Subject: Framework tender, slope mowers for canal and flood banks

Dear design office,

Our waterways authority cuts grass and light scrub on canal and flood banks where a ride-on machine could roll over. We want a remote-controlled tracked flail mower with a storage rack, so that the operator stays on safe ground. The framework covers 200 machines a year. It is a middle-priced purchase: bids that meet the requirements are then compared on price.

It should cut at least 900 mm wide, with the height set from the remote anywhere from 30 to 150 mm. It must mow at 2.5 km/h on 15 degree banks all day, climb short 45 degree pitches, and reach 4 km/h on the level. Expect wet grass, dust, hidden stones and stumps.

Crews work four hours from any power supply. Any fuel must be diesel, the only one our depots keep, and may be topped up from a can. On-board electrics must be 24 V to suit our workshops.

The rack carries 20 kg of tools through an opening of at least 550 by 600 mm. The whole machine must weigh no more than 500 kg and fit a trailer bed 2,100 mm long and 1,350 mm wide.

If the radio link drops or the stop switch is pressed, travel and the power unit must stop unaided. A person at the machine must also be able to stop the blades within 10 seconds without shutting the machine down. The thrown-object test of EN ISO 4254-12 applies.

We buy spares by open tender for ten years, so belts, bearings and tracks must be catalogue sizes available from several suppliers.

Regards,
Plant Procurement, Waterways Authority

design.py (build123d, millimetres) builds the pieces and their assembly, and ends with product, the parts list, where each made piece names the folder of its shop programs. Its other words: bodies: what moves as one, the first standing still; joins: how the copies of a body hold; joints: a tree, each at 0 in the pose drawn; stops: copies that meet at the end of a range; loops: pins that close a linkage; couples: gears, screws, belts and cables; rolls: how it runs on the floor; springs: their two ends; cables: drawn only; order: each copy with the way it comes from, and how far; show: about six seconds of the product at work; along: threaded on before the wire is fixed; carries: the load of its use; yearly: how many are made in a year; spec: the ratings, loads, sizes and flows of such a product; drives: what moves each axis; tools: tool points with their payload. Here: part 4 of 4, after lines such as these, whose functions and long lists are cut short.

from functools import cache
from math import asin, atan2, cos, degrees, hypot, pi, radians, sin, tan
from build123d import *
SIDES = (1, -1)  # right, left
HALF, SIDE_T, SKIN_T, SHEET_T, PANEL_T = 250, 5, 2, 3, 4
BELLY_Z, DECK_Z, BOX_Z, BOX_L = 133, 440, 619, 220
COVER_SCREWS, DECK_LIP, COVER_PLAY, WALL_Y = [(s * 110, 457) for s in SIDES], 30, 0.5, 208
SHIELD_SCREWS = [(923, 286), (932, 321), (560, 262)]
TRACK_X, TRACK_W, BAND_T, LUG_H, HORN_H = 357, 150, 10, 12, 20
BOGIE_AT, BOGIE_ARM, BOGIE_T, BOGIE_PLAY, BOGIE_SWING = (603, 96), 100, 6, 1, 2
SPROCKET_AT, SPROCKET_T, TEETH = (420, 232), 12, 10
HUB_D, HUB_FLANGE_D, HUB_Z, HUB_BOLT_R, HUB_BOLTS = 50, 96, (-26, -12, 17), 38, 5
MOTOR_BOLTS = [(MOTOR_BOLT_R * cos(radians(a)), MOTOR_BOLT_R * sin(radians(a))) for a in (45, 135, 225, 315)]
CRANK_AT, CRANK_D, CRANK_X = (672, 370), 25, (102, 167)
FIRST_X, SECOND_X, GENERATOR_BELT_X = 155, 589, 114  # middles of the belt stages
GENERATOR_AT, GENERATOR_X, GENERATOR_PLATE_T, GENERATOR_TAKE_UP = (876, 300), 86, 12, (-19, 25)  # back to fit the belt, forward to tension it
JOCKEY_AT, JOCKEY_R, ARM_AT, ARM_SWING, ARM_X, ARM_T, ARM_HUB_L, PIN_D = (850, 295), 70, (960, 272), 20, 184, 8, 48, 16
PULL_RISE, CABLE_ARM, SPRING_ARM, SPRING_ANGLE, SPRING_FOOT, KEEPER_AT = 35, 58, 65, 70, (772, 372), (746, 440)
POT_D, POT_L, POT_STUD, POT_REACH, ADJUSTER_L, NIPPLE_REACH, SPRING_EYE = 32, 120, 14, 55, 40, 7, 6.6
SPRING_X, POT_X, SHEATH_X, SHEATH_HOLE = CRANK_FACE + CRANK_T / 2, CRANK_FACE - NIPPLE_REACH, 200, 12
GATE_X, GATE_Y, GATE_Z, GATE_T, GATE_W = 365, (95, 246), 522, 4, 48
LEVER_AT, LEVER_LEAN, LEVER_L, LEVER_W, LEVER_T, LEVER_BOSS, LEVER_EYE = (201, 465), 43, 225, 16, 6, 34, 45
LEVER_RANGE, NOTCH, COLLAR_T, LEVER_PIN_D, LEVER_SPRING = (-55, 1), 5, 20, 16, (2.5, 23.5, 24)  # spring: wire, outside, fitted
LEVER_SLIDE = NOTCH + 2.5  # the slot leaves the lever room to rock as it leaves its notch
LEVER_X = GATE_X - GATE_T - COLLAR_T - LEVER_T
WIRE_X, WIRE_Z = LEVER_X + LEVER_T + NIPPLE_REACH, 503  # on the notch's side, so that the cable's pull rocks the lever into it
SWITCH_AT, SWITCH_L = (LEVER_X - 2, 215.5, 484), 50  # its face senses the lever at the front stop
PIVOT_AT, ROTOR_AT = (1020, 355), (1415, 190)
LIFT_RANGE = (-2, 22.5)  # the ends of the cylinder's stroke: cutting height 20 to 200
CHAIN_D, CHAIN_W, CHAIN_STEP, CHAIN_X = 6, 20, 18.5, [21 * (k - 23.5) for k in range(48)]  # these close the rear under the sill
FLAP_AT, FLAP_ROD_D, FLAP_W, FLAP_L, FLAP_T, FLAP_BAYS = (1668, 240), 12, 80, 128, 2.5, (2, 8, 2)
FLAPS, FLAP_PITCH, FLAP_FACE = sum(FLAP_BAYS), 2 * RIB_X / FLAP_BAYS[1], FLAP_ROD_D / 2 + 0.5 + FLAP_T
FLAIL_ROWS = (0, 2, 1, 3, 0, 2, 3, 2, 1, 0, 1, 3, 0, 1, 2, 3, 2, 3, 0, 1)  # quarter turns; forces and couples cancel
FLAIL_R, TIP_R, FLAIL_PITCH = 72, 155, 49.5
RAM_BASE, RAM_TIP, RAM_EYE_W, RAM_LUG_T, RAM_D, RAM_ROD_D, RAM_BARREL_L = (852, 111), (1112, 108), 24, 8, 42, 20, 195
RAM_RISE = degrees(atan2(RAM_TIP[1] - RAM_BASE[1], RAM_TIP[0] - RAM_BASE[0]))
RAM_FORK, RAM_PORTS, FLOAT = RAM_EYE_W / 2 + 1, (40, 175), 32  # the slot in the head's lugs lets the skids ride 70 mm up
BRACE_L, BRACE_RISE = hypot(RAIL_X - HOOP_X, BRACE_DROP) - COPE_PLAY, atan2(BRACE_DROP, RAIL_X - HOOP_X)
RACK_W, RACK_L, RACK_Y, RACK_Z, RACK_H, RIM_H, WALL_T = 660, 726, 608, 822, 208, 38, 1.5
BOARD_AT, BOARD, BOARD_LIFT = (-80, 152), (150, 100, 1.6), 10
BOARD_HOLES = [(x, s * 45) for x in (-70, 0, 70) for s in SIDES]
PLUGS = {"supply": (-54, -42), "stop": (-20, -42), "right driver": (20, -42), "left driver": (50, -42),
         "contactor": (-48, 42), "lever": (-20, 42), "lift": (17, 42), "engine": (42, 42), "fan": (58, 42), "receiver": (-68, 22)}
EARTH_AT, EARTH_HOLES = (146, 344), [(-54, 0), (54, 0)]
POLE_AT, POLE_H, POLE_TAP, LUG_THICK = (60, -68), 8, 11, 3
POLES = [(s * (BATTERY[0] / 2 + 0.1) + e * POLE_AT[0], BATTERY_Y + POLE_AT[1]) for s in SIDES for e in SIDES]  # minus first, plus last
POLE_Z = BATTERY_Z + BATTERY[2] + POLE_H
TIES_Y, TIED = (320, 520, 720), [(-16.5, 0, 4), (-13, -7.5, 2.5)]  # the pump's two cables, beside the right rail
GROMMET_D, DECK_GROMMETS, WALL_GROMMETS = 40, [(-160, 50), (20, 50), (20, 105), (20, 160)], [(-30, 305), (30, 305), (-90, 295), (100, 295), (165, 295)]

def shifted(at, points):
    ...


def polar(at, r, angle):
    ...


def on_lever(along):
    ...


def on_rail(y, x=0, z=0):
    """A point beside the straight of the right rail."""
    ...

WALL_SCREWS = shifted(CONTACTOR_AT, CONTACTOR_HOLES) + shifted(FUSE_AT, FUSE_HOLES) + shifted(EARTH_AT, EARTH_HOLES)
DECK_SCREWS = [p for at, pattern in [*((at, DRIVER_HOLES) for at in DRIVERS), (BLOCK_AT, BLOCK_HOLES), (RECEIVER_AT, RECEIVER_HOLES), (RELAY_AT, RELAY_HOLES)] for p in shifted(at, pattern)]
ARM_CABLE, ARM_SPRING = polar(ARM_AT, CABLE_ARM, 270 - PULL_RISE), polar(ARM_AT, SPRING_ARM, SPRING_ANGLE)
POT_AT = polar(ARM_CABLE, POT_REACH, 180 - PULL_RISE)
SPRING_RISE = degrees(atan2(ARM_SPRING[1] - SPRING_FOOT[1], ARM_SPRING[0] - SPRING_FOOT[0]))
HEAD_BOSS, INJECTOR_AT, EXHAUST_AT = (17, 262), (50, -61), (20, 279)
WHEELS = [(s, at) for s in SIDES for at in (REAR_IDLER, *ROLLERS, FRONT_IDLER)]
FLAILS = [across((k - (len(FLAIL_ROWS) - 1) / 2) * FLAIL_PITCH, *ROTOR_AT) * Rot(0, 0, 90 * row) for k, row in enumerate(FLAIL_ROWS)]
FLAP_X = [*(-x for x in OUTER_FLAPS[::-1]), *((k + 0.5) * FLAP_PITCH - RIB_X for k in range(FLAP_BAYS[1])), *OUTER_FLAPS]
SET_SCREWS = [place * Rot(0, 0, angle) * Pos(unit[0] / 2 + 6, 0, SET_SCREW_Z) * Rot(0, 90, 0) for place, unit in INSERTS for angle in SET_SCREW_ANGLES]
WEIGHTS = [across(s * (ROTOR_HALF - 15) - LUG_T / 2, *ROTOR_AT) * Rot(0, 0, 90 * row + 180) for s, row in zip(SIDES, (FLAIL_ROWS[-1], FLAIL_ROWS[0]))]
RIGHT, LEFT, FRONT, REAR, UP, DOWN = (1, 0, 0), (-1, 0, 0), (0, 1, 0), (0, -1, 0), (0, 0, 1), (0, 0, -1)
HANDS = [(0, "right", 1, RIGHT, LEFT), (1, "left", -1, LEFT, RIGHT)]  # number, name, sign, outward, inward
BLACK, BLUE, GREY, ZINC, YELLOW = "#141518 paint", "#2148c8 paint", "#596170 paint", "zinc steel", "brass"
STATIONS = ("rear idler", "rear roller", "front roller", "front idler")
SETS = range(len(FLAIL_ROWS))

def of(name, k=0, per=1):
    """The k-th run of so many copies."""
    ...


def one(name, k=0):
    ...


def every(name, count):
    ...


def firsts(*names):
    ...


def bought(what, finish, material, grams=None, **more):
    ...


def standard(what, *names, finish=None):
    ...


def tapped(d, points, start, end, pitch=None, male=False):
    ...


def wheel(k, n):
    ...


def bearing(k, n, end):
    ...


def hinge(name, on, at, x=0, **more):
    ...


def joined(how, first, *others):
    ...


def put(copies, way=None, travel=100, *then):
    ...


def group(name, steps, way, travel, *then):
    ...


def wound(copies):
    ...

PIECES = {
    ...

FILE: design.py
    "Antenna": bought("panel antenna 2.4 GHz, M12 stud", "black plastic", "ABS", 40, threads=tapped(12, [(0, 0)], 0, -16, male=True)),
    "Fan": bought("fan 92 x 92 x 25, 24 V 3 W", "black plastic", "PBT", 95),
    "Stop knob": bought("stop switch head, 22 mm, turn to release", "#3a3c44 plastic", "PA6", 40, threads=tapped(22, [(0, 0)], 0, -18, 1.5, True)),
    "Stop contacts": bought("contact block with collar, 2 NC, 24 V 10 A", "black plastic", "PA6", 45, threads=tapped(22, [(0, 0)], 0, -18, 1.5)),
    "Board post": bought("hexagon spacer M3 x 10, male and female", "brass", "brass", threads=tapped(3, [(0, 0)], 0, -6, male=True) + tapped(3, [(0, 0)], BOARD_LIFT, BOARD_LIFT - 7)),
    "Grommet": bought("open grommet for a 40 mm hole", "black rubber", "rubber"),
    "Sheath grommet": bought("push-in grommet for a 12 mm hole", "black rubber", "rubber"),
    "Cable adjuster": bought("Bowden cable adjuster M8 x 40", "brass", "brass", threads=tapped(8, [(0, 0)], 0, -ADJUSTER_L, male=True)),
    "Spring pot": bought("Bowden cable spring compensator, preloaded to 325 N, 5 N/mm, 25 mm of travel, M8 stud", BLACK, "steel", 300, threads=tapped(8, [(0, 0)], 0, -POT_STUD, male=True)),
    "Cable nipple": bought("swivelling cable nipple with clamp screw, M6 stud", ZINC, "steel", threads=tapped(6, [(0, 0)], 0, -LEVER_T, male=True)),
    "Cable clip": bought("P-clip for 17 mm cable", "black plastic", "PA6"),
    "Cable tie": bought("cable tie 4.8 x 200, weatherproof", "black plastic", "PA6"),
    **standard("ISO4017 M6x12", "Strap bolt", "Pole bolt"),
    **standard("ISO4017 M8x20", "End bolt", "Gate bolt"),
    **standard("ISO4017 M8x25", "Sprocket bolt", "Generator bolt"),
    **standard("ISO4017 M8x70", "Belt jack"),
    **standard("ISO4017 M10x16", "Post bolt"),
    **standard("ISO4017 M10x20", "Flange bolt", "Back bolt", "Pump bolt", finish=ZINC),
    **standard("ISO4017 M10x25", "Engine bolt"),
    **standard("ISO4017 M10x30", "Motor bolt"),
    **standard("ISO4017 M10x35", "Shaft bearing bolt"),
    **standard("ISO4017 M12x30", "Jockey bolt"),
    **standard("ISO4017 M12x40", "Flail bolt"),
    **standard("ISO4017 M12x70", "Jack screw"),
    **standard("ISO7380 M6x12", "Box screw", finish="blackened steel"),
    **standard("ISO7380 M8x16", "Shield screw", "Cover screw", "Panel screw", "Guard screw", "Rack screw", finish=YELLOW),
    **standard("ISO7380 M8x20", "Tray screw", finish=YELLOW),
    **standard("ISO7380 M10x20", "Frame screw", finish=YELLOW),
    **standard("ISO7380 M10x20", "Bracket screw", finish="blackened steel"),
    **standard("ISO7380 M10x25", "Skid screw", finish=YELLOW),
    **standard("ISO7380 M10x70", "Lever screw", finish=YELLOW),
    **standard("ISO7045 M3x6", "Board screw"),
    **standard("ISO7045 M4x8", "Wall screw", "Deck screw", "Clip screw"),
    **standard("ISO7045 M4x10", "Breaker screw"),
    **standard("ISO7045 M4x35", "Fan screw"),
    **standard("ISO4026 M6x6", "Set screw"),
    **standard("ISO4032 M12", "Jack nut", "Antenna nut"),
    **standard("ISO4032 M8", "Cable nut", "Belt jack nut"),
    **standard("ISO4035 M8x1", "Switch nut"),
    **standard("ISO10511 M4", "Fan nut"),
    **standard("ISO7040 M6", "Skirt nut"),
    **standard("ISO7040 M8", "Rack nut", "Tray nut", "Gate nut"),
    **standard("ISO7040 M10", "Motor nut", "Shaft bearing nut", "Lever nut", "Skid nut"),
    **standard("ISO7040 M12", "Flap nut", "Flail nut", "Rotor bearing nut"),
    **standard("ISO7040 M20", "Idler nut", "Bogie nut"),
    **standard("DIN6799 12", "E clip"),
}

ENGINE_PARTS = firsts("Crankcase", "Cylinder head", "Fan cowl", "Fuel tank", "Filler cap", "Muffler", "Air cleaner", "Pre cleaner", "Governor plate", "Crankshaft") + every("Engine screw", 3)
GROMMETS = every("Grommet", len(DECK_GROMMETS + WALL_GROMMETS))
shaft_end = lambda k: [one("End washer", k), one("Lock washer", k), one("End bolt", k)]

BODIES = {
    "frame": ["Belly plate-1"],
    "crank": [*firsts("Crankshaft", "Long key", "Engine pulley"), *shaft_end(2)],
    "generator": ["Generator rotor-1", *every("Generator bearing inner", 2)],
    "cross shaft": [*firsts("Cross shaft", "Cross pulley", "Short key", "Rotor pulley", "Shaft bearing insert", "Tube bearing inner", "Pulley spacer"),
                    *every("Set screw", 2), "Long key-2", *shaft_end(3), *shaft_end(4)],
    "clutch lever": firsts("Clutch lever", "Lever grip", "Cable nipple"),
    "clutch arm": [*firsts("Clutch arm", "Arm hub", "Clutch crank", "Brake shoe", "Brake lining", "Jockey hub", "Jockey bolt"), *every("Arm bush", 2), "Cable nipple-2"],
    "jockey": ["Jockey wheel-1"],
    "lift": [*firsts("Hood", "Hood lip", "Sill", "Flap rod", "Rod nut", "Rod spacer", "Flap nut", "Flap bar", "Shaft tube", "Trunnion", "Tube bearing outer", "Guard back", "Guard band", "Guard face"), "Ram pin-2", "E clip-2",
             *(copy for name in ("End plate", "Head arm", "Head lug", "Guard boss", "Skid plate", "Skid runner", "Pivot flange", "Back bolt", "Guard post", "Guard screw",
                                 "Hood rib", "Bearing pad", "Jack block", "Belt jack", "Belt jack nut", "Rotor bearing housing", "Rotor belt") for copy in every(name, 2)),
             *every("Skid screw", 4), *every("Skid nut", 4), *every("Rear chain", len(CHAIN_X)), *every("Flange bolt", 10), *every("Rotor bearing bolt", 8), *every("Rotor bearing nut", 8)],
    "rotor": [*firsts("Rotor tube", "Drive stub", "Idle stub"), *every("Rotor disc", 2), *every("Grass ring", 2), *every("Rotor bearing insert", 2), *every("Set screw", 6)[2:],
              *every("Balance weight", 2), "Short key-2", "Rotor pulley-2", *shaft_end(5), *every("Flail lug", 2 * len(SETS)), *(one(name, n) for n in SETS for name in ("Flail sleeve", "Flail bolt", "Flail nut"))],
    "ram": ["Ram barrel-1"],
    "ram stroke": ["Ram rod-1"],
    **{f"flail {n + 1}": of("Flail blade", n, 2) for n in SETS},
    **{f"flap {n + 1}": [one("Flap", n), one("Flap skirt", n), *of("Skirt bolt", n, 2), *of("Skirt nut", n, 2)] for n in range(FLAPS)},
}

CLUTCH_RATIO = ARM_SWING / LEVER_RANGE[0]

JOINTS = [
    hinge("lift", "frame", PIVOT_AT, range=LIFT_RANGE),
    hinge("ram", "frame", RAM_BASE, range=(-1, 9.3)),
    {"name": "ram stroke", "type": "slide", "on": "ram", "moves": "ram stroke", "at": [0, *RAM_TIP], "axis": [0, cos(radians(RAM_RISE)), sin(radians(RAM_RISE))], "range": [-8.7, 91.3]},
    hinge("crank", "frame", CRANK_AT),
    hinge("generator", "frame", GENERATOR_AT, GENERATOR_X),
    hinge("cross shaft", "frame", PIVOT_AT, HALF),
    hinge("rotor", "lift", ROTOR_AT),
    hinge("clutch lever", "frame", LEVER_AT, LEVER_X, type="turn-slide", range={"slide": (-LEVER_SLIDE, 0), "turn": LEVER_RANGE}, after={"clutch lever.slide": -NOTCH},
          holds_by=["Lever gate-1", "Clutch lever-1"]),
    hinge("clutch arm", "frame", ARM_AT, ARM_X, range=[CLUTCH_RATIO * turn for turn in LEVER_RANGE[::-1]]),
    hinge("jockey", "clutch arm", JOCKEY_AT, FIRST_X),
    *(hinge(f"flail {n + 1}", "rotor", tuple((FLAILS[n] * Pos(FLAIL_R, 0)).position)[1:], FLAILS[n].position.X, slack=True, holds_by="load") for n in SETS),
    *(hinge(f"flap {n + 1}", "lift", FLAP_AT, x, slack=True) for n, x in enumerate(FLAP_X)),
]

COUPLES = [
    {"follows": "cross shaft", "drive": "crank", "between": ["Cross pulley-1", "Engine pulley-1"], "belt": "Engine belt-1"},
    {"follows": "jockey", "drive": "crank", "between": ["Jockey wheel-1", "Engine pulley-1"], "belt": "Engine belt-1", "crossed": True},
    {"follows": "generator", "drive": "crank", "between": ["Generator rotor-1", "Engine pulley-1"], "belt": "Generator belt-1"},
    {"follows": "rotor", "drive": "cross shaft", "between": ["Rotor pulley-2", "Rotor pulley-1"], "belt": "Rotor belt-1"},
    {"follows": "clutch arm", "drive": "clutch lever.turn", "ratio": CLUTCH_RATIO, "cable": True},
]

# Welds are MIG fillets, but for the plug welds into the rotor's discs and the projection welds of the weld nuts.
# Before its coat, each weldment is dressed with a flap disc: spatter off, and the cut edges that stay open broken 0.3.
# Each screw that has no locking nut or washer is set with threadlocker, except at the battery poles and in plastics.
JOINS = [
    *joined("weld", "Engine bed-1", "Belly plate-1", "Generator plate-1"),
    *joined("weld", "Deck-1", *every("Box nut", 4)),
    *joined("weld", "Belly plate-1", "Bulkhead-1", "Battery tray-1"),
    *joined("weld", "Battery strap-1", *every("Strap nut", 2)),
    *joined("glue", "Battery strap-1", "Battery cushion-1"),
    *joined("weld", "Front tube-1", "Tube cap-1", "Generator plate-1", *every("Pivot cheek", 2)),
    *joined("weld", "Cross member-2", *every("Base lug", 2)),
    *joined("weld", "Right side plate-1", "Clutch stud-1", "Cable bracket-1", "Pot tab-1", "Gate shelf-1", *every("Gate gusset", 2), *every("Shield nut", len(SHIELD_SCREWS))),
    *joined("weld", "Cable bracket-1", "Spring tab-1"),
    *joined("snap", "Cable bracket-1", "Sheath grommet-1"),
    *joined("weld", "Gate shelf-1", *every("Gate gusset", 2)),
    *joined("weld", "Lever gate-1", "Cable tab-1"),
    *joined("weld", "Arm hub-1", "Clutch arm-1", "Clutch crank-1"),
    *joined("weld", "Clutch arm-1", "Brake shoe-1"),
    *joined("glue", "Brake shoe-1", "Brake lining-1"),  # bonded hot with phenolic resin
    *joined("press", "Arm hub-1", *every("Arm bush", 2)),
    *joined("weld", "Hood-1", "Hood lip-1", "Sill-1", *every("End plate", 2), *every("Head arm", 2), *every("Head lug", 2), *every("Hood rib", 2)),
    *joined("weld", "Sill-1", *every("Head lug", 2), *every("End plate", 2), *every("Rear chain", len(CHAIN_X))),
    *joined("weld", "Hood lip-1", *every("End plate", 2)),
    *joined("weld", "Flap bar-1", *every("End plate", 2), *every("Hood rib", 2)),
    *joined("weld", "End plate-1", *every("Guard boss", 2), "Rod nut-1"),
    *joined("weld", "Guard back-1", *every("Guard post", 2)),
    *joined("weld", "Guard face-1", "Guard band-1"),
    *joined("weld", "Rotor tube-1", *every("Grass ring", 2), *every("Rotor disc", 2), *every("Flail lug", 2 * len(SETS)), *every("Balance weight", 2)),
    *joined("weld", "Brace-1", "Hoop-2", "Side rail-2"),
    *joined("weld", "Box cover-1", "Right box end-1", "Left box end-1", "Breaker guard-1"),
    *joined("glue", "Clutch lever-1", "Lever grip-1"),
    *joined("tie", "Side rail-1", *every("Cable tie", len(TIES_Y))),
    *joined("press", "Generator-1", *every("Generator bearing outer", 2)),
    *joined("press", "Generator rotor-1", *every("Generator bearing inner", 2)),
    *joined("press", "Shaft tube-1", "Tube bearing outer-1"),
    *joined("press", "Outer bracket-1", "Pivot bush-3"),
    *joined("snap", "Deck-1", *GROMMETS[:len(DECK_GROMMETS)]),
    *joined("snap", "Bulkhead-1", *GROMMETS[len(DECK_GROMMETS):]),
]

for k, hand, s, out, back in HANDS:
    name = hand.capitalize()
    BODIES[f"{hand} track"] = [*(one(piece, k) for piece in ("Output shaft", "Sprocket key", "Sprocket hub", "Sprocket")), *of("Sprocket bolt", k, HUB_BOLTS), *shaft_end(k)]
    BODIES[f"{hand} bogie"] = [one("Bogie sleeve", k), *of("Bogie plate", k, 2), *of("Bogie bolt", k, 3), *of("Bogie nut", k, 3), *of("Roller spacer", k, 4),
                               *(copy for n in (1, 2) for copy in (one("Bearing spacer", 4 * k + n), bearing(k, n, 0)[1], bearing(k, n, 1)[1]))]
    JOINTS += [hinge(f"{hand} track", "frame", SPROCKET_AT, s * TRACK_X), hinge(f"{hand} bogie", "frame", BOGIE_AT, s * TRACK_X, range=(-BOGIE_SWING, BOGIE_SWING), holds_by="load")]
    for n, station in enumerate(STATIONS):
        BODIES[f"{hand} {station}"] = [wheel(k, n), bearing(k, n, 0)[0], bearing(k, n, 1)[0]]
        JOINTS.append(hinge(f"{hand} {station}", f"{hand} bogie" if n in (1, 2) else "frame", WHEELS[n][1], s * TRACK_X))
        COUPLES.append({"follows": f"{hand} {station}", "drive": f"{hand} track", "between": [wheel(k, n), one("Sprocket", k)], "belt": one("Track", k)})
        JOINS += joined("press", wheel(k, n), bearing(k, n, 0)[0], bearing(k, n, 1)[0])
    JOINS += [
        *joined("weld", f"{name} side plate-1", *firsts("Belly plate", "Bulkhead", "Deck", "Engine bed", "Front tube"), *every("Cross member", 2), one("Tower cap", k),
                *of("Panel nut", k, 2), one("Frame nut", k)),
        *joined("weld", one("Beam bridge", 2 * k + 1), one("Bridge nut", k)),
        *joined("weld", one("Pivot cheek", k), one("Tower cap", k)),
        *joined("press", one("Pivot cheek", k), one("Pivot bush", k)),
        *joined("weld", one("Inner beam plate", k), *every("Cross member", 2), *of("Beam bridge", k, 2)),
        *joined("weld", one("Outer beam plate", k), *of("Beam bridge", k, 2), *of("Cover nut", k, 4)),
        *joined("weld", one("Bearing pad", k), one("End plate", k), one("Jack block", k)),
        *joined("weld", one("Skid plate", k), one("Skid runner", k)),
        *joined("weld", one("Pivot flange", k), ("Shaft tube-1", "Trunnion-1")[k]),
        *joined("weld", ("Drive stub-1", "Idle stub-1")[k], one("Rotor disc", k), one("Grass ring", k)),
        *joined("weld", one("Pump post", k), "Pump bridge-1", one("Frame nut", k + 2)),
        *joined("weld", one("Hoop", k), f"{name} ear-1", one("Side rail", k), "Cross bar-1", one("Hoop tab", k), *of("Rack post", k, 2)),
        *joined("weld", f"{name} ear-1", "Bumper-1"),
    ]


def chassis_steps():
    side = lambda k, name, back: [put(name), put(of("Panel nut", k, 2), FRONT, 30), put(one("Frame nut", k), back, 30)]
    steps = [put("Belly plate-1"), put("Engine bed-1", UP), put("Battery tray-1", UP), put("Bulkhead-1", UP), put("Generator plate-1", UP),
             *group("left side", side(1, "Left side plate-1", RIGHT), LEFT, 100),
             *group("right side", [*side(0, "Right side plate-1", LEFT), put([*firsts("Clutch stud", "Cable bracket", "Pot tab"), *every("Shield nut", len(SHIELD_SCREWS))], LEFT),
                                   put("Spring tab-1", LEFT)], RIGHT, 150),
             *group("deck", [put("Deck-1"), put(of("Box nut", 0, 2), FRONT, 30), put(of("Box nut", 1, 2), REAR, 30)], UP, 100),
             put(every("Cross member", 2), DOWN), put(every("Base lug", 2), FRONT), put("Front tube-1", RIGHT, 850), put("Tube cap-1", RIGHT),
             put(every("Pivot cheek", 2), UP, 250), put(every("Tower cap", 2), UP),
             *group("shelf", [put("Gate shelf-1"), put(every("Gate gusset", 2), DOWN)], RIGHT, 100)]
    for k, hand, s, out, back in HANDS:
        steps += group(f"{hand} beam", [put(one("Inner beam plate", k)), put(of("Beam bridge", k, 2), out, 150), put(one("Bridge nut", k), REAR, 60),
                                        put(one("Outer beam plate", k), out), put(of("Cover nut", k, 4), back, 30)], out, 200)
    return steps + [put(one("Pivot bush", k), out, 40) for k, _, _, out, _ in HANDS] + [put(every("Grease nipple", 2), REAR, 40)]


def wheel_steps(k, n):
    spacers = {0: of("Rear spacer", k, 2), 3: of("Front spacer", k, 2)}.get(n, [])
    return [put(wheel(k, n)), put(bearing(k, n, 0), RIGHT, 60), put(one("Bearing spacer", 4 * k + n), LEFT), put(bearing(k, n, 1), LEFT, 60),
            *([put(one("Idler yoke", k), REAR, 200)] if n == 3 else []), *(put(spacer, way, 60) for spacer, way in zip(spacers, (RIGHT, LEFT)))]


def track_steps(k, hand, s, out, back):
    ends = lambda name, per, first: [one(name, per * k + n) for n in range(first, per, 2)]
    return [
        *group(f"{hand} jack", [put(one("Jack screw", k)), put(one("Jack nut", k), FRONT, 60)], REAR, 55, (0, 0, 150)),
        *group(f"{hand} rear wheel", wheel_steps(k, 0), REAR, 200), *group(f"{hand} front wheel", wheel_steps(k, 3), FRONT, 200),
        put(of("Idler bolt", k, 2), out, 200), put(of("Idler nut", k, 2), back, 40),
        *(step for n in (1, 2) for step in group(f"{hand} roller {n}", wheel_steps(k, n), DOWN, 200)),
        put(ends("Roller spacer", 4, k), out, 80), put(ends("Roller spacer", 4, 1 - k), back, 80), put(one("Bogie sleeve", k), out, 200),
        put(ends("Bogie plate", 2, k), out), put(ends("Bogie plate", 2, 1 - k), DOWN),
        put(of("Bogie bolt", k, 3), out, 200), put(of("Bogie nut", k, 3), back, 40),
        put([one(name, k) for name in ("Reducer case", "Travel motor", "Motor brake", "Output shaft")], out, 450),
        put(of("Motor bolt", k, 4), out), *(put(copy, back, 25, (0, s * u / 2, 0), (0, 0, 400)) for copy, (u, _) in zip(of("Motor nut", k, 4), MOTOR_BOLTS)),
        put(one("Sprocket key", k), (0, s, 0), 30),
        *group(f"{hand} sprocket", [put(one("Sprocket hub", k)), put(one("Sprocket", k), out), put(of("Sprocket bolt", k, HUB_BOLTS), out)], out, 150),
        *(put(copy, out) for copy in shaft_end(k)),
    ]


def rotor_steps():
    steps = [put("Rotor tube-1")]
    for k, hand, s, out, back in HANDS:
        steps += group(f"{hand} stub", [put(("Drive stub-1", "Idle stub-1")[k]), put(one("Rotor disc", k), back), put(one("Grass ring", k), out, 150)], out, 150)
    for row, way in enumerate((FRONT, UP, REAR, DOWN)):
        steps.append(put([lug for n in SETS if FLAIL_ROWS[n] == row for lug in of("Flail lug", n, 2)], way))
    # The welded rotor is straightened, its seats are turned between centres, and it is balanced to grade G16.
    steps += [put(one("Balance weight", k), list(place.x_axis.direction)) for k, place in enumerate(WEIGHTS)]
    for n in SETS:
        head, tail = (RIGHT, LEFT) if FLAILS[n].position.X > 0 else (LEFT, RIGHT)
        blades = [put(one("Flail sleeve", n)), put(one("Flail blade", 2 * n), RIGHT, 30), put(one("Flail blade", 2 * n + 1), LEFT, 30)]
        steps += [*group(f"flail set {n + 1}", blades, (FRONT, UP, REAR, DOWN)[FLAIL_ROWS[n]], 100), put(one("Flail bolt", n), head, 45), put(one("Flail nut", n), tail, 20)]
    return steps


def set_screws(k):
    return [put(one("Set screw", n), list(SET_SCREWS[n].z_axis.direction), 30) for n in (2 * k, 2 * k + 1)]


def head_steps():
    ribs = [put("Flap bar-1"), put("Hood rib-1", RIGHT, 250), put("Hood rib-2", LEFT, 250)]
    steps = [put("Hood-1"), *group("ribs", ribs, DOWN, 400)]
    for k, hand, s, out, back in HANDS:
        steps += group(f"{hand} end", [put(one("End plate", k)), put(one("Bearing pad", k), out), put(one("Jack block", k), out), *([put("Rod nut-1", back)] if s > 0 else [])], out, 100)
    steps += [put("Hood lip-1", UP), put("Sill-1", REAR), put(every("Rear chain", len(CHAIN_X)), DOWN), put(every("Head arm", 2), UP, 200), put(every("Head lug", 2), REAR), put(every("Guard boss", 2), RIGHT),
              *(put(of("Rotor bearing bolt", k, 4), back, 60) for k, _, _, _, back in HANDS), *group("flail rotor", rotor_steps(), DOWN, 350)]
    for k, hand, s, out, back in HANDS:
        steps += [put([one("Rotor bearing housing", k), one("Rotor bearing insert", k)], out, 150), put(of("Rotor bearing nut", k, 4), out), *set_screws(k + 1),
                  *group(f"{hand} belt jack", [put(one("Belt jack", k)), put(one("Belt jack nut", k), FRONT, 60)], REAR, 150),
                  *group(f"{hand} skid", [put(one("Skid plate", k)), put(one("Skid runner", k), DOWN)], out, 100), put(of("Skid screw", k, 2), out), put(of("Skid nut", k, 2), back, 25)]
    for n in range(FLAPS):
        steps += group(f"skirted flap {n + 1}", [put(one("Flap", n)), put(one("Flap skirt", n), FRONT), put(of("Skirt bolt", n, 2), FRONT), put(of("Skirt nut", n, 2), REAR)], FRONT, 100)
    return steps + [put("Rod spacer-1", FRONT), put("Flap rod-1", LEFT, 1100), put("Flap nut-1", LEFT)]


def guard_frame_steps():
    steps = [put("Bumper-1")]
    for k, hand, s, out, back in HANDS:
        steps += [put(f"{hand.capitalize()} ear-1", out), put(one("Hoop", k), out), put(one("Hoop tab", k), back), put(of("Rack post", k, 2), UP),
                  put("Cross bar-1", LEFT) if s > 0 else put("Brace-1", (-cos(BRACE_RISE), 0, -sin(BRACE_RISE))), put(one("Side rail", k), (0.85 * s, 0.31, -0.42), 100)]
    return steps


def rack_steps():
    return [put("Rack tray-1", UP), put(every("Tray screw", 4), UP, 50), put(every("Tray nut", 4), DOWN, 30), put(every("Rack end wall", 2), UP, 250), put(every("Rack side wall", 2), UP, 250),
            *(step for n, way in enumerate((FRONT, REAR, RIGHT, LEFT, RIGHT, RIGHT, LEFT, LEFT))
              for step in (put(one("Rack screw", n), way, 40), put(one("Rack nut", n), [-v for v in way], 60, (0, 40 if n % 2 else -40, 0), (0, 0, 250))))]


def control_steps():
    cover = [put("Box cover-1"), put("Right box end-1", RIGHT), put("Left box end-1", LEFT), put("Breaker guard-1", REAR), put("Breaker-1", UP),
             put(every("Breaker screw", 2), FRONT, 30), put("Breaker screw-3", REAR), put("Fan-1", LEFT), put(every("Fan screw", 4), RIGHT), put(every("Fan nut", 4), LEFT, 30), put("Stop knob-1", UP), put("Stop contacts-1", DOWN),
             put("Antenna-1", LEFT), put("Antenna nut-1", RIGHT, 30)]
    lugs = [*every("Pole lug", 3), "Battery fuse-1"]
    strap = [put("Battery strap-1"), put(every("Strap nut", 2), UP), put("Battery cushion-1", DOWN)]
    return [put(GROMMETS[:len(DECK_GROMMETS)], UP), put(GROMMETS[len(DECK_GROMMETS):], FRONT, 40), put(firsts("Contactor", "Control fuse", "Earth bar"), REAR, 300),
            put(every("Wall screw", len(WALL_SCREWS)), REAR, 300), *(put(copy, FRONT, 30, (0, 0, 150)) for copy in ("Regulator-1", *of("Wall screw", len(WALL_SCREWS) // 2, 2))),
            put([*every("Motor driver", 2), "Terminal block-1", "Receiver-1", "Starter relay-1"], UP), put(every("Deck screw", len(DECK_SCREWS)), UP), put(every("Board post", len(BOARD_HOLES)), UP),
            put("Control board-1", UP), put(every("Board screw", len(BOARD_HOLES)), UP), *group("control box", cover, UP, 200),
            put(of("Box screw", 0, 2), REAR), put(of("Box screw", 1, 2), FRONT, 30),
            # Each battery gets its leads on the bench; the one to the earth bar is connected last.
            *(step for k in range(2) for step in group(f"battery {k + 1}", [put(one("Battery", k)), put(lugs[2 * k:2 * k + 2], UP), put(of("Pole bolt", k, 2), UP)], UP, 25, (0, -300, 0))),
            *group("strap", strap, UP, 40, (0, -300, 0)), put(every("Strap bolt", 2), DOWN),
            put("Rear panel-1", REAR), put(every("Panel screw", 4), REAR)]


ORDER = [
    *chassis_steps(),
    *(step for hand in HANDS for step in track_steps(*hand)),
    put(firsts("Shaft bearing housing", "Shaft bearing insert"), REAR, 200), put(every("Shaft bearing bolt", 4), LEFT, 50), put(every("Shaft bearing nut", 4), RIGHT, 18, (0, -200, 0)),
    *group("clutch", [put("Arm hub-1"), put("Clutch arm-1", LEFT), put("Clutch crank-1", RIGHT), put("Brake shoe-1", LEFT), put("Brake lining-1", UP),
                      put("Arm bush-1", LEFT), put("Arm bush-2", RIGHT), put("Cable nipple-2", LEFT, 20)], LEFT, 60, (0, 0, 300)),
    put("E clip-3", FRONT, 40),
    put(every("Cable clip", 2), UP), put(every("Clip screw", 2), UP),
    put([*firsts("Generator", "Generator rotor"), *every("Generator bearing outer", 2), *every("Generator bearing inner", 2)], LEFT, 60, (0, 0, 300)), put(every("Generator bolt", 4), RIGHT, 25),
    *group("head", head_steps(), FRONT, 400),
    *group("right pivot", [put("Shaft tube-1"), put("Pivot flange-1", LEFT)], RIGHT, 300), put(of("Flange bolt", 0, 5), RIGHT, 40),
    *group("left pivot", [put("Trunnion-1"), put("Pivot flange-2", RIGHT)], LEFT, 300), put(of("Flange bolt", 1, 5), LEFT, 40),
    *group("outer bearing", [put("Outer bracket-1"), put("Pivot bush-3", LEFT), put("Grease nipple-3", FRONT, 40)], RIGHT, 100), put(every("Bracket screw", 2), RIGHT),
    put("Cross shaft-1", RIGHT, 550), put(firsts("Tube bearing outer", "Tube bearing inner"), RIGHT, 150), *set_screws(0),
    *group("guard mount", [put("Guard back-1"), put(every("Guard post", 2), RIGHT)], RIGHT, 150), put(every("Back bolt", 2), RIGHT), put("Pulley spacer-1", RIGHT),
    put(every("Short key", 2), FRONT, 30), put(every("Rotor pulley", 2), RIGHT), *(put(list(pair), RIGHT) for pair in zip(shaft_end(4), shaft_end(5))), wound(every("Rotor belt", 2)),
    *group("belt guard", [put("Guard face-1"), put("Guard band-1", LEFT)], RIGHT, 150), put(every("Guard screw", 2), RIGHT),
    put("Long key-2", FRONT, 30), put("Cross pulley-1", LEFT, 80, (0, 0, 300)), *(put(copy, LEFT) for copy in shaft_end(3)),
    put(firsts("Ram barrel", "Ram rod"), DOWN, 200), put(every("Ram pin", 2), RIGHT, 60, (0, 0, -200)), put(every("E clip", 2), DOWN, 50),
    put(ENGINE_PARTS, UP, 700), put(every("Engine bolt", 4), DOWN, 120),
    put(firsts("Jockey hub", "Jockey wheel"), UP, 600), put("Jockey bolt-1", RIGHT),
    put("Spring pot-1", (0, *polar((0, 0), 1, 180 - PULL_RISE)), 18, (0, -23, -33), (0, 110, -77), (0, 0, -200)), put("Cable nut-3", (0, *polar((0, 0), 1, -PULL_RISE)), 15, (0, 0, -60)), put("Sheath grommet-1", UP),
    put("Return spring-1", (0, *polar((0, 0), 1, 90 + SPRING_RISE))), put("Long key-1", FRONT, 30), put("Engine pulley-1", RIGHT, 200), *(put(copy, RIGHT) for copy in shaft_end(2)),
    wound(["Generator belt-1", *every("Engine belt", 2)]), put("Belt shield-1", RIGHT), put(every("Shield screw", len(SHIELD_SCREWS)), RIGHT),
    wound(every("Track", 2)),
    *(step for k, _, _, out, _ in HANDS for step in (put(one("Track cover", k), out), put(of("Cover screw", k, 4), out))),
    *group("pump", [put("Pump bridge-1"), put("Pump post-1", RIGHT), put("Pump post-2", LEFT), put("Frame nut-3", LEFT, 30), put("Frame nut-4", RIGHT, 30),
                    put(firsts("Pump block", "Pump motor", "Pump tank"), UP), put(every("Pump bolt", 2), DOWN)], UP, 300),
    put(every("Post bolt", 4), UP),
    *control_steps(),
    *group("gate", [put("Lever gate-1"), put("Cable tab-1", FRONT), put(every("Gate bolt", 2), UP, 25, (-60, 0, 0))], UP, 200), put(every("Gate nut", 2), DOWN, 40),
    *group("guard frame", guard_frame_steps(), REAR, 80, (0, 0, 600)), put(["Frame screw-1", "Frame screw-3"], RIGHT, 50), put(["Frame screw-2", "Frame screw-4"], LEFT, 50),
    put("Lever collar-1", LEFT, 52, (0, 0, 150)), put("Clutch lever-1", LEFT, NOTCH, (0, 0, 300)), put("Lever grip-1", (0, -sin(radians(LEVER_LEAN)), cos(radians(LEVER_LEAN))), 60), put("Lever screw-1", RIGHT),
    *(put(copy, LEFT, 52, (0, 0, 150)) for copy in firsts("Lever sleeve", "Lever spring")), *(put(copy, LEFT, 24, (0, 0, 150)) for copy in firsts("Lever washer", "Lever nut")), put("Cable nipple-1", RIGHT, LEVER_T + 0.5, (0, -100, 0)),
    *group("adjuster", [put("Cable adjuster-1"), put("Cable nut-1", REAR, 40)], FRONT, 40), put("Cable nut-2", REAR, 20, (-50, 0, 0), (0, 0, 150)),

    put("Switch nut-2", LEFT, 45, (0, 0, 150)), *group("interlock", [put("Lever switch-1"), put("Switch nut-1", FRONT, 40)], FRONT, 60),
    {"put": every("Cable tie", len(TIES_Y)), "in_place": "tied"},
    *rack_steps(),
]


def cable(d, finish, *points):
    """A cable through points on the frame; a point (body, x, y, z) lies on another body."""
    spots = [Vector(*p[-3:]) for p in points]
    ways = [(b - a).normalized() for a, b in zip(spots, spots[1:])]
    return {"d": d, "finish": finish, "through": [[p[0] if len(p) > 3 else "frame", list(p[-3:]), list((a + b).normalized())] for p, a, b in zip(points, ways[:1] + ways, ways + ways[-1:])]}


def ram_port(k, x):
    return ("ram", x, RAM_BASE[0] + RAM_PORTS[k] * cos(radians(RAM_RISE)), RAM_BASE[1] + RAM_PORTS[k] * sin(radians(RAM_RISE)))


LEAD, RED = "black rubber", "red plastic"
BOARD_Z, CONTACTOR_Y = DECK_Z + BOARD_LIFT + BOARD[2], WALL_Y - 60


def pole(k):
    """The first two points of a lead that rises from a battery lug."""
    x, y = POLES[k]
    return (x, y + 18, POLE_Z + LUG_THICK), (x, y + 18, POLE_Z + 25)


def plug(name, rise, pin=0):
    """The first two points of a lead that rises from one of the board's plugs."""
    x, y = shifted(BOARD_AT, [PLUGS[name]])[0]
    return (x + pin, y, BOARD_Z), (x + pin, y, BOARD_Z + rise)


def earth(k):
    """The first two points of a lead from one of the earth bar's studs."""
    x, y = EARTH_AT[0] + 22 * (k - 1.5), WALL_Y - 28
    return (x, y, EARTH_AT[1]), (x, y - 20, EARTH_AT[1])


def along_rail(k):
    """The points of one of the pump's cables, from before its first tie to beyond its last."""
    return [on_rail(y, *TIED[k][:2]) for y in (TIES_Y[0] - 15, *TIES_Y, TIES_Y[-1] + 15)]


def on_pull(along):
    """A point on the clutch cable's line through the spring pot."""
    return POT_X, *polar(POT_AT, along, 180 - PULL_RISE)


# Rails:  24 V battery, 2 x 12 V 24 Ah: 200 A fuse on its plus pole, 200 A breaker, 200 A contactor, terminal block, all in 35 mm2; minus returns by the earth bar.
#         28 V charge, 64 A: generator (3 x 10 mm2), regulator with its phase fuses, 80 A fuse on the battery's plus pole (16 mm2).
#         24 V drive, 100 A rated and 200 A at most: two drivers (100 A fuses, 16 mm2; 40 A rated, 90 A peak), pump (15 A) and starter relay on one 25 A fuse, and the starter while the tracks stand.
#         24 V control, from the contactor's input: 7.5 A fuse, then 5 A on the board; its coil rail runs through the stop switch.  5 V, 0.5 A, made on the board.
# Each travel motor, its Hall sensors and its brake hang on one driver by one cable; the board gives each driver speed, direction and enable.
# The starter relay feeds the starter's solenoid.  Starter and solenoid return through the crankcase and its earth lead, which also earths the chassis.
# Board outputs: contactor coil, pump relay, valve up and down, starter relay, fuel solenoid, fan.  Inputs: receiver, stop switch, lever switch, battery volts.
# Board plugs: supply JST NV, stop switch Micro-Fit, fan JST PH; contactor, engine and lift JST VH of 2, 3 and 4 pins; lever switch, receiver and drivers JST XH of 2, 3 and 4 pins.
# The lever switch lies in series with the starter relay's coil, so the engine cranks only with the blades off.
# The stop switch drops the contactor and the fuel solenoid; the drivers lose their supply and the brakes set.
CABLES = [
    # battery link; battery fuse to breaker and breaker to contactor, each with a loop that lets the cover be lifted off and laid aside
    cable(11, LEAD, *pole(1), (36, 55, 322), (35, 32, 350), (0, 15, 366), (-35, 32, 350), (-36, 55, 322), *pole(2)[::-1]),
    cable(11, RED, (-133, 71, 296), (-130, 70, 315), (-95, 58, 360), (-25, 44, 378), (11, 43, 415), (12, 43, 465), (0, 48, 515), (-40, 90, 560), (-95, 145, 570), (-160, 160, 550), (-195, 120, 510),
          (-192, 60, 484), (-190, 25, 481), (-190, 0, 481)),
    cable(11, RED, (-190, 0, 539), (-190, 25, 541), (-185, 80, 570), (-150, 140, 592), (-85, 165, 595), (-25, 135, 575), (15, 85, 535), (27, 48, 485), (26, 46, 450), (25, 46, 420), (5, 58, 375), (-50, 80, 368),
          (-95, 105, 370), (-105, CONTACTOR_Y, 370)),
    # contactor to the terminal block; battery minus to the earth bar, and from there to the block
    cable(11, RED, (-75, CONTACTOR_Y, 370), (-68, 115, 375), (-30, 80, 388), (15, 60, 415), (20, 58, 462), (20, 58, 485), (9, 57, 510), (-18, 54, 521), (-44, 51, 510), (-55, 50, 485), (-55, 50, 468)),
    cable(11, LEAD, *pole(0), (158, 85, 335), (178, 125, 344), *earth(3)[::-1]),
    cable(11, LEAD, *earth(0), (95, 122, 352), (45, 100, 375), (14, 97, 420), (12, 97, 462), (-5, 90, 510), (-45, 68, 530), (-78, 52, 505), (-83, 50, 468)),
    # terminal block to the drivers, plus and minus; drivers to the motors, three cores of 10 mm2 with Hall and brake wires
    *(cable(8, finish, (-22, y, 455), (5, y, 457), (35, y, 462), (63, y, 465)) for finish, y in ((RED, 26), (LEAD, 34))),
    *(cable(8, finish, (x, 72, 468), (x + 4, 82, 487), (x + 15, 106, 497 + dz), (10, 128, 484 + dz), (40, 134, 472 + dz), (63, 135, 468 + dz)) for finish, x, dz in ((RED, -30, -5), (LEAD, -40, 5))),
    cable(17, LEAD, (135, 75, 488), (134, 75, 512), (119, 79, 546), (81, 90, 562), (43, 101, 546), (28, 105, 508), (27, 105, 465), (27, 105, 410), (28, 112, 355), (30, 160, 308), (30, 215, 305), (42, 275, 325), (60, 345, 372),
          (68, 405, 350), (68, 420, 287)),
    cable(17, LEAD, (135, 165, 488), (134, 165, 512), (118, 164, 547), (78, 163, 564), (37, 161, 547), (21, 160, 508), (20, 160, 465), (20, 160, 420), (2, 148, 365), (-22, 165, 318), (-30, 215, 305), (-42, 275, 325), (-60, 345, 372),
          (-68, 405, 350), (-68, 420, 287)),
    # each motor's terminals to its brake
    *(cable(4, LEAD, (s * 70, 440, 283), (s * 66, 441, 298), (s * 52, 442, 304), (s * 38, 441, 298), (s * 34, 440, 283), (s * 34, 440, 271)) for s in SIDES),
    # generator to regulator; regulator to its fuse on the battery and to the earth bar
    cable(17, LEAD, (GENERATOR_X - 165, *GENERATOR_AT), (-115, 876, 298), (-185, 865, 268), (-220, 815, 227), *((-222, CRANK_AT[0] + y, 220) for y in (105, 80, -80, -100)), (-218, 530, 242), (-195, 480, 315),
          (-150, 400, 365), (-70, 305, 395), (-15, 250, 388), (30, 233, 385), (60, 232, 385)),
    cable(8, RED, (93, 240, 350), (93, 248, 325), (93, 236, 298), (93, 205, 291), (80, 165, 292), (30, 128, 298), (-60, 112, 325), (-125, 100, 345), (-150, 78, 322), (-153, 71, 296)),
    cable(8, LEAD, (107, 240, 350), (107, 248, 325), (107, 236, 298), (107, 205, 291), (111, 160, 290), (118, 138, 299), (125, 130, 317), (131, 138, 336), *earth(1)[::-1]),
    # starter, the engine's earth lead, fuel solenoid
    cable(9, RED, (-68, 68, 468), (-66, 76, 497), (-42, 108, 527), (2, 116, 514), (14, 114, 462), (14, 114, 420), (-20, 122, 355), (-75, 160, 305), (-90, 205, 295), (-90, 240, 297), (-100, 320, 340),
          (-80, 420, 430), (-38, 485, 480), (-30, 522, 486)),
    cable(9, LEAD, *earth(2), (148, 128, 338), (122, 113, 331), (98, 126, 322), (95, 155, 311), (99, 190, 304), (100, 235, 305), (100, 330, 325), (95, 430, 350), (55, 520, 345), (50, 560, 345)),
    cable(5, LEAD, *plug("engine", 30), (-15, 182, 498), (10, 170, 478), (12, 171, 455), (12, 171, 420), (22, 178, 360), (30, 190, 325), (30, 215, 318), (35, 280, 360), (60, 450, 440), (80, 580, 535),
          (80, 624, 535)),
    # starter relay: its coil's two cores, its feed from the terminal block, and its lead to the starter's solenoid
    cable(3, LEAD, *plug("engine", 22, -6), (-50, 189, 485), (-64, 179, 490), (-100, 162, 488), (-155, 125, 478), (-180, 88, 462), (-198, 80, 458)),
    cable(4, RED, (-118, 72, 456), (-140, 73, 455), (-175, 72, 455), (-198, 70, 455)),
    cable(4, RED, (-198, 60, 462), (-187, 56, 462), (-175, 47, 455), (-170, 44, 440), (-170, 44, 420), (-160, 85, 360), (-115, 160, 315), (-100, 205, 301), (-100, 240, 303), (-111, 322, 343),
          (-92, 422, 430), (-52, 485, 481), (-44, 522, 486)),
    # pump motor; pump relay and valve: tied along the right rail, away from the belts
    cable(8, LEAD, (-100, 68, 468), (-96, 76, 500), (-50, 115, 535), (0, 143, 505), (19, 147, 462), (19, 147, 420), (60, 140, 360), (130, 150, 305), (163, 190, 295), (165, 235, 297), (195, 275, 350),
          (225, 280, 440), (280, 268, 515), (375, 262, 541), *along_rail(0), (395, 776, 572), (335, 800, 588), (250, 865, 572), (170, 915, 535), (138, 942, 513), (135, 968, 510)),
    cable(5, LEAD, *plug("lift", 30), (-30, 178, 510), (18, 172, 485), (28, 171, 455), (28, 171, 420), (70, 160, 350), (140, 165, 292), (172, 195, 288), (173, 235, 289), (205, 283, 345),
          (232, 290, 435), (288, 280, 506), (382, 270, 533), *along_rail(1), (400, 778, 563), (335, 806, 578), (248, 868, 561), (162, 912, 524), (128, 942, 503), (125, 968, 500)),
    # board: supply through its fuse, contactor coil, stop switch, lever switch, fan, receiver and its antenna, commands to the drivers
    cable(3, RED, (-110, CONTACTOR_Y, 385), (-115, 130, 388), (-150, 135, 388), (-168, 160, 385), (-168, WALL_Y - 28, 385)),
    cable(3, RED, *plug("supply", 30, -2.5), (-155, 80, 492), (-167, 55, 465), (-167, 55, 420), (-180, 110, 392), (-182, 160, 385), (-182, WALL_Y - 28, 385)),
    cable(3, LEAD, *plug("supply", 30, 2.5), (-118, 75, 495), (-110, 58, 485), (-110, 55, 468)),
    cable(4, LEAD, *plug("contactor", 35), (-150, 120, 510), (-160, 60, 490), (-160, 43, 455), (-160, 43, 420), (-140, 95, 375), (-98, 128, 353), (-92, CONTACTOR_Y, 353)),
    cable(5, LEAD, *plug("stop", 50), (-90, 70, 550), (-50, 35, 555), (0, 30, 545), (17, 55, 550), (17, 65, 572)),
    cable(4, LEAD, *plug("lever", 35), (-130, 125, 515), (-150, 70, 495), (-153, 55, 455), (-153, 55, 420), (-110, 85, 395), (0, 125, 400), (110, 130, 325), (155, 185, 303), (158, 235, 304), (188, 295, 350),
          (225, 305, 440), (275, 305, 478), (325, 298, 484), (SWITCH_AT[0], SWITCH_AT[1] + SWITCH_L, SWITCH_AT[2])),
    cable(3, LEAD, *plug("fan", 50), (20, 195, 535), (120, 190, 535), (200, 158, 530), (223, 156, 530)),
    cable(3, LEAD, *plug("receiver", 22), (-175, 168, 482), (-195, 162, 470), (-198, 162, 458)),
    cable(3, LEAD, (-210, 175, 458), (-205, 180, 500), (-215, 190, 540), (-234, 190, 545)),
    cable(4, LEAD, *plug("right driver", 55), (0, 75, 545), (60, 55, 525), (78, 48, 505), (78, 48, 488)),
    cable(4, LEAD, *plug("left driver", 55), (30, 135, 535), (70, 140, 512), (78, 142, 488)),
    # hydraulic hoses, with slack for the cylinder's swing
    cable(11, LEAD, (143, 1073, 505), (152, 1112, 495), (205, 1150, 455), (265, 1158, 440), (296, 1148, 390), (275, 1112, 305), (190, 1090, 262), (135, 1082, 215), (110, 1056, 140), ram_port(1, 70), ram_port(1, 31)),
    cable(11, LEAD, (127, 1073, 525), (132, 1106, 522), (155, 1130, 509), (194, 1138, 482), (232, 1128, 420), (225, 1105, 320), (175, 1075, 265), (160, 1078, 190), (145, 1010, 125), (115, 925, 112), ram_port(0, 65), ram_port(0, 31)),
    cable(5, LEAD, ("clutch lever", WIRE_X, *on_lever(LEVER_EYE)), (WIRE_X, GATE_Y[1] - 25, WIRE_Z), (WIRE_X, GATE_Y[1] + 32, WIRE_Z), (WIRE_X, GATE_Y[1] + 60, WIRE_Z), (300, 470, 495), (250, 590, 530), (215, 680, 580),
          (202, 735, 555), *((SHEATH_X, KEEPER_AT[0], KEEPER_AT[1] + dz) for dz in (30, 12, -10, -30)), (208, 753, 362), on_pull(POT_L + 10), on_pull(POT_L - 10), on_pull(-POT_STUD),
          ("clutch arm", POT_X, *ARM_CABLE)),
    # the engine's injection pipe
    cable(5, ZINC, *((INJECTOR_AT[0], CRANK_AT[0] + INJECTOR_AT[1], z) for z in (691, 700)), (53, 617, 715), (62, 635, 715), (95, 673, 672), (126, 699, 646), (132, 719, 612), (132, 721, 585), (132, 721, 565), (132, 721, 500), (120, 722, 480), (90, 722, 475)),
]

product = {
    "name": "Remote-controlled tracked flail mower with storage rack",
    "yearly": 200,
    "pieces": PIECES,
    "bodies": BODIES,
    "joins": JOINS,
    "joints": JOINTS,
    "stops": [{"joint": "clutch lever.turn", "at": at, "between": ["Clutch lever-1", "Lever gate-1"]} for at in LEVER_RANGE]
    + [{"joint": "clutch lever.slide", "at": at, "between": ["Clutch lever-1", stop]} for at, stop in ((-LEVER_SLIDE, "Lever gate-1"), (0, "Lever collar-1"))]
    + [{"joint": "clutch arm", "at": ARM_SWING, "between": ["Brake lining-1", "Cross pulley-1"]}]
    + [{"joint": f"{hand} bogie", "at": at, "between": [one("Roller spacer", 5 * k), one("Outer beam plate", k)]} for k, hand, *_ in HANDS for at in (-BOGIE_SWING, BOGIE_SWING)],
    "loops": [{"between": ["ram stroke", "lift"], "at": [0, *RAM_TIP], "axis": RIGHT}],
    "couples": COUPLES,
    "springs": [{"copy": "Return spring-1", "from": ["frame", [SPRING_X, *polar(SPRING_FOOT, SPRING_EYE / 2, SPRING_RISE)]], "to": ["clutch arm", [SPRING_X, *polar(ARM_SPRING, -SPRING_EYE / 2, SPRING_RISE)]]},
                {"copy": "Lever spring-1", "from": ["frame", [LEVER_X - LEVER_SPRING[2], *LEVER_AT]], "to": ["clutch lever", [LEVER_X, *LEVER_AT]]}],
    "rolls": {"along": FRONT, "wheels": [[f"{hand} rear idler", wheel(k, 0)] for k, hand, *_ in HANDS], "driven_by": "right rear idler"},
    "drives": [
        # 850 W at 3000 r/min is 2.7 N m; through 36:1 at 90% that is 87 N m at 3 km/h, enough for a skid turn or a bank of 18 degrees without end.
        *({"joint": f"{hand} track", "by": [one("Travel motor", k), one("Output shaft", k)], "rated": 87, "peak": 195, "speed": 833, "brake": True} for k, hand, *_ in HANDS),
        {"joint": "lift", "by": ["Ram barrel-1", "Ram rod-1"], "rated": 430, "peak": 520, "speed": 2.4, "brake": True},
        # The pulleys (105:143, then 1:1) turn 3600 r/min into 2640 at the rotor.
        {"joint": "crank", "by": ["Crankcase-1", "Crankshaft-1"], "rated": 22, "peak": 26, "speed": 21600},
    ],
    "tools": [{"on": "Rack tray-1", "at": [0, RACK_Y, RACK_Z + SKIN_T], "payload_kg": 20}],
    "carries": [{"on": ["Rack tray-1"], "newtons": 200}],
    "cables": CABLES,
    "order": ORDER,
    "show": [{"move": {"clutch lever.slide": -NOTCH}, "seconds": 0.2}, {"move": {"lift": 20, "clutch lever.turn": LEVER_RANGE[0]}, "seconds": 1.4},
             {"move": {"lift": 0, "clutch lever.turn": 0}, "seconds": 1.2}, {"move": {"clutch lever.slide": 0}, "seconds": 0.2}, {"move": {"crank": 720}, "seconds": 0.6},
             {"move": {"crank": 3600, "right track": -600, "left track": -600}, "seconds": 3, "steady": True}],
    "spec": {"grams": 435000, "volts": 24},
}
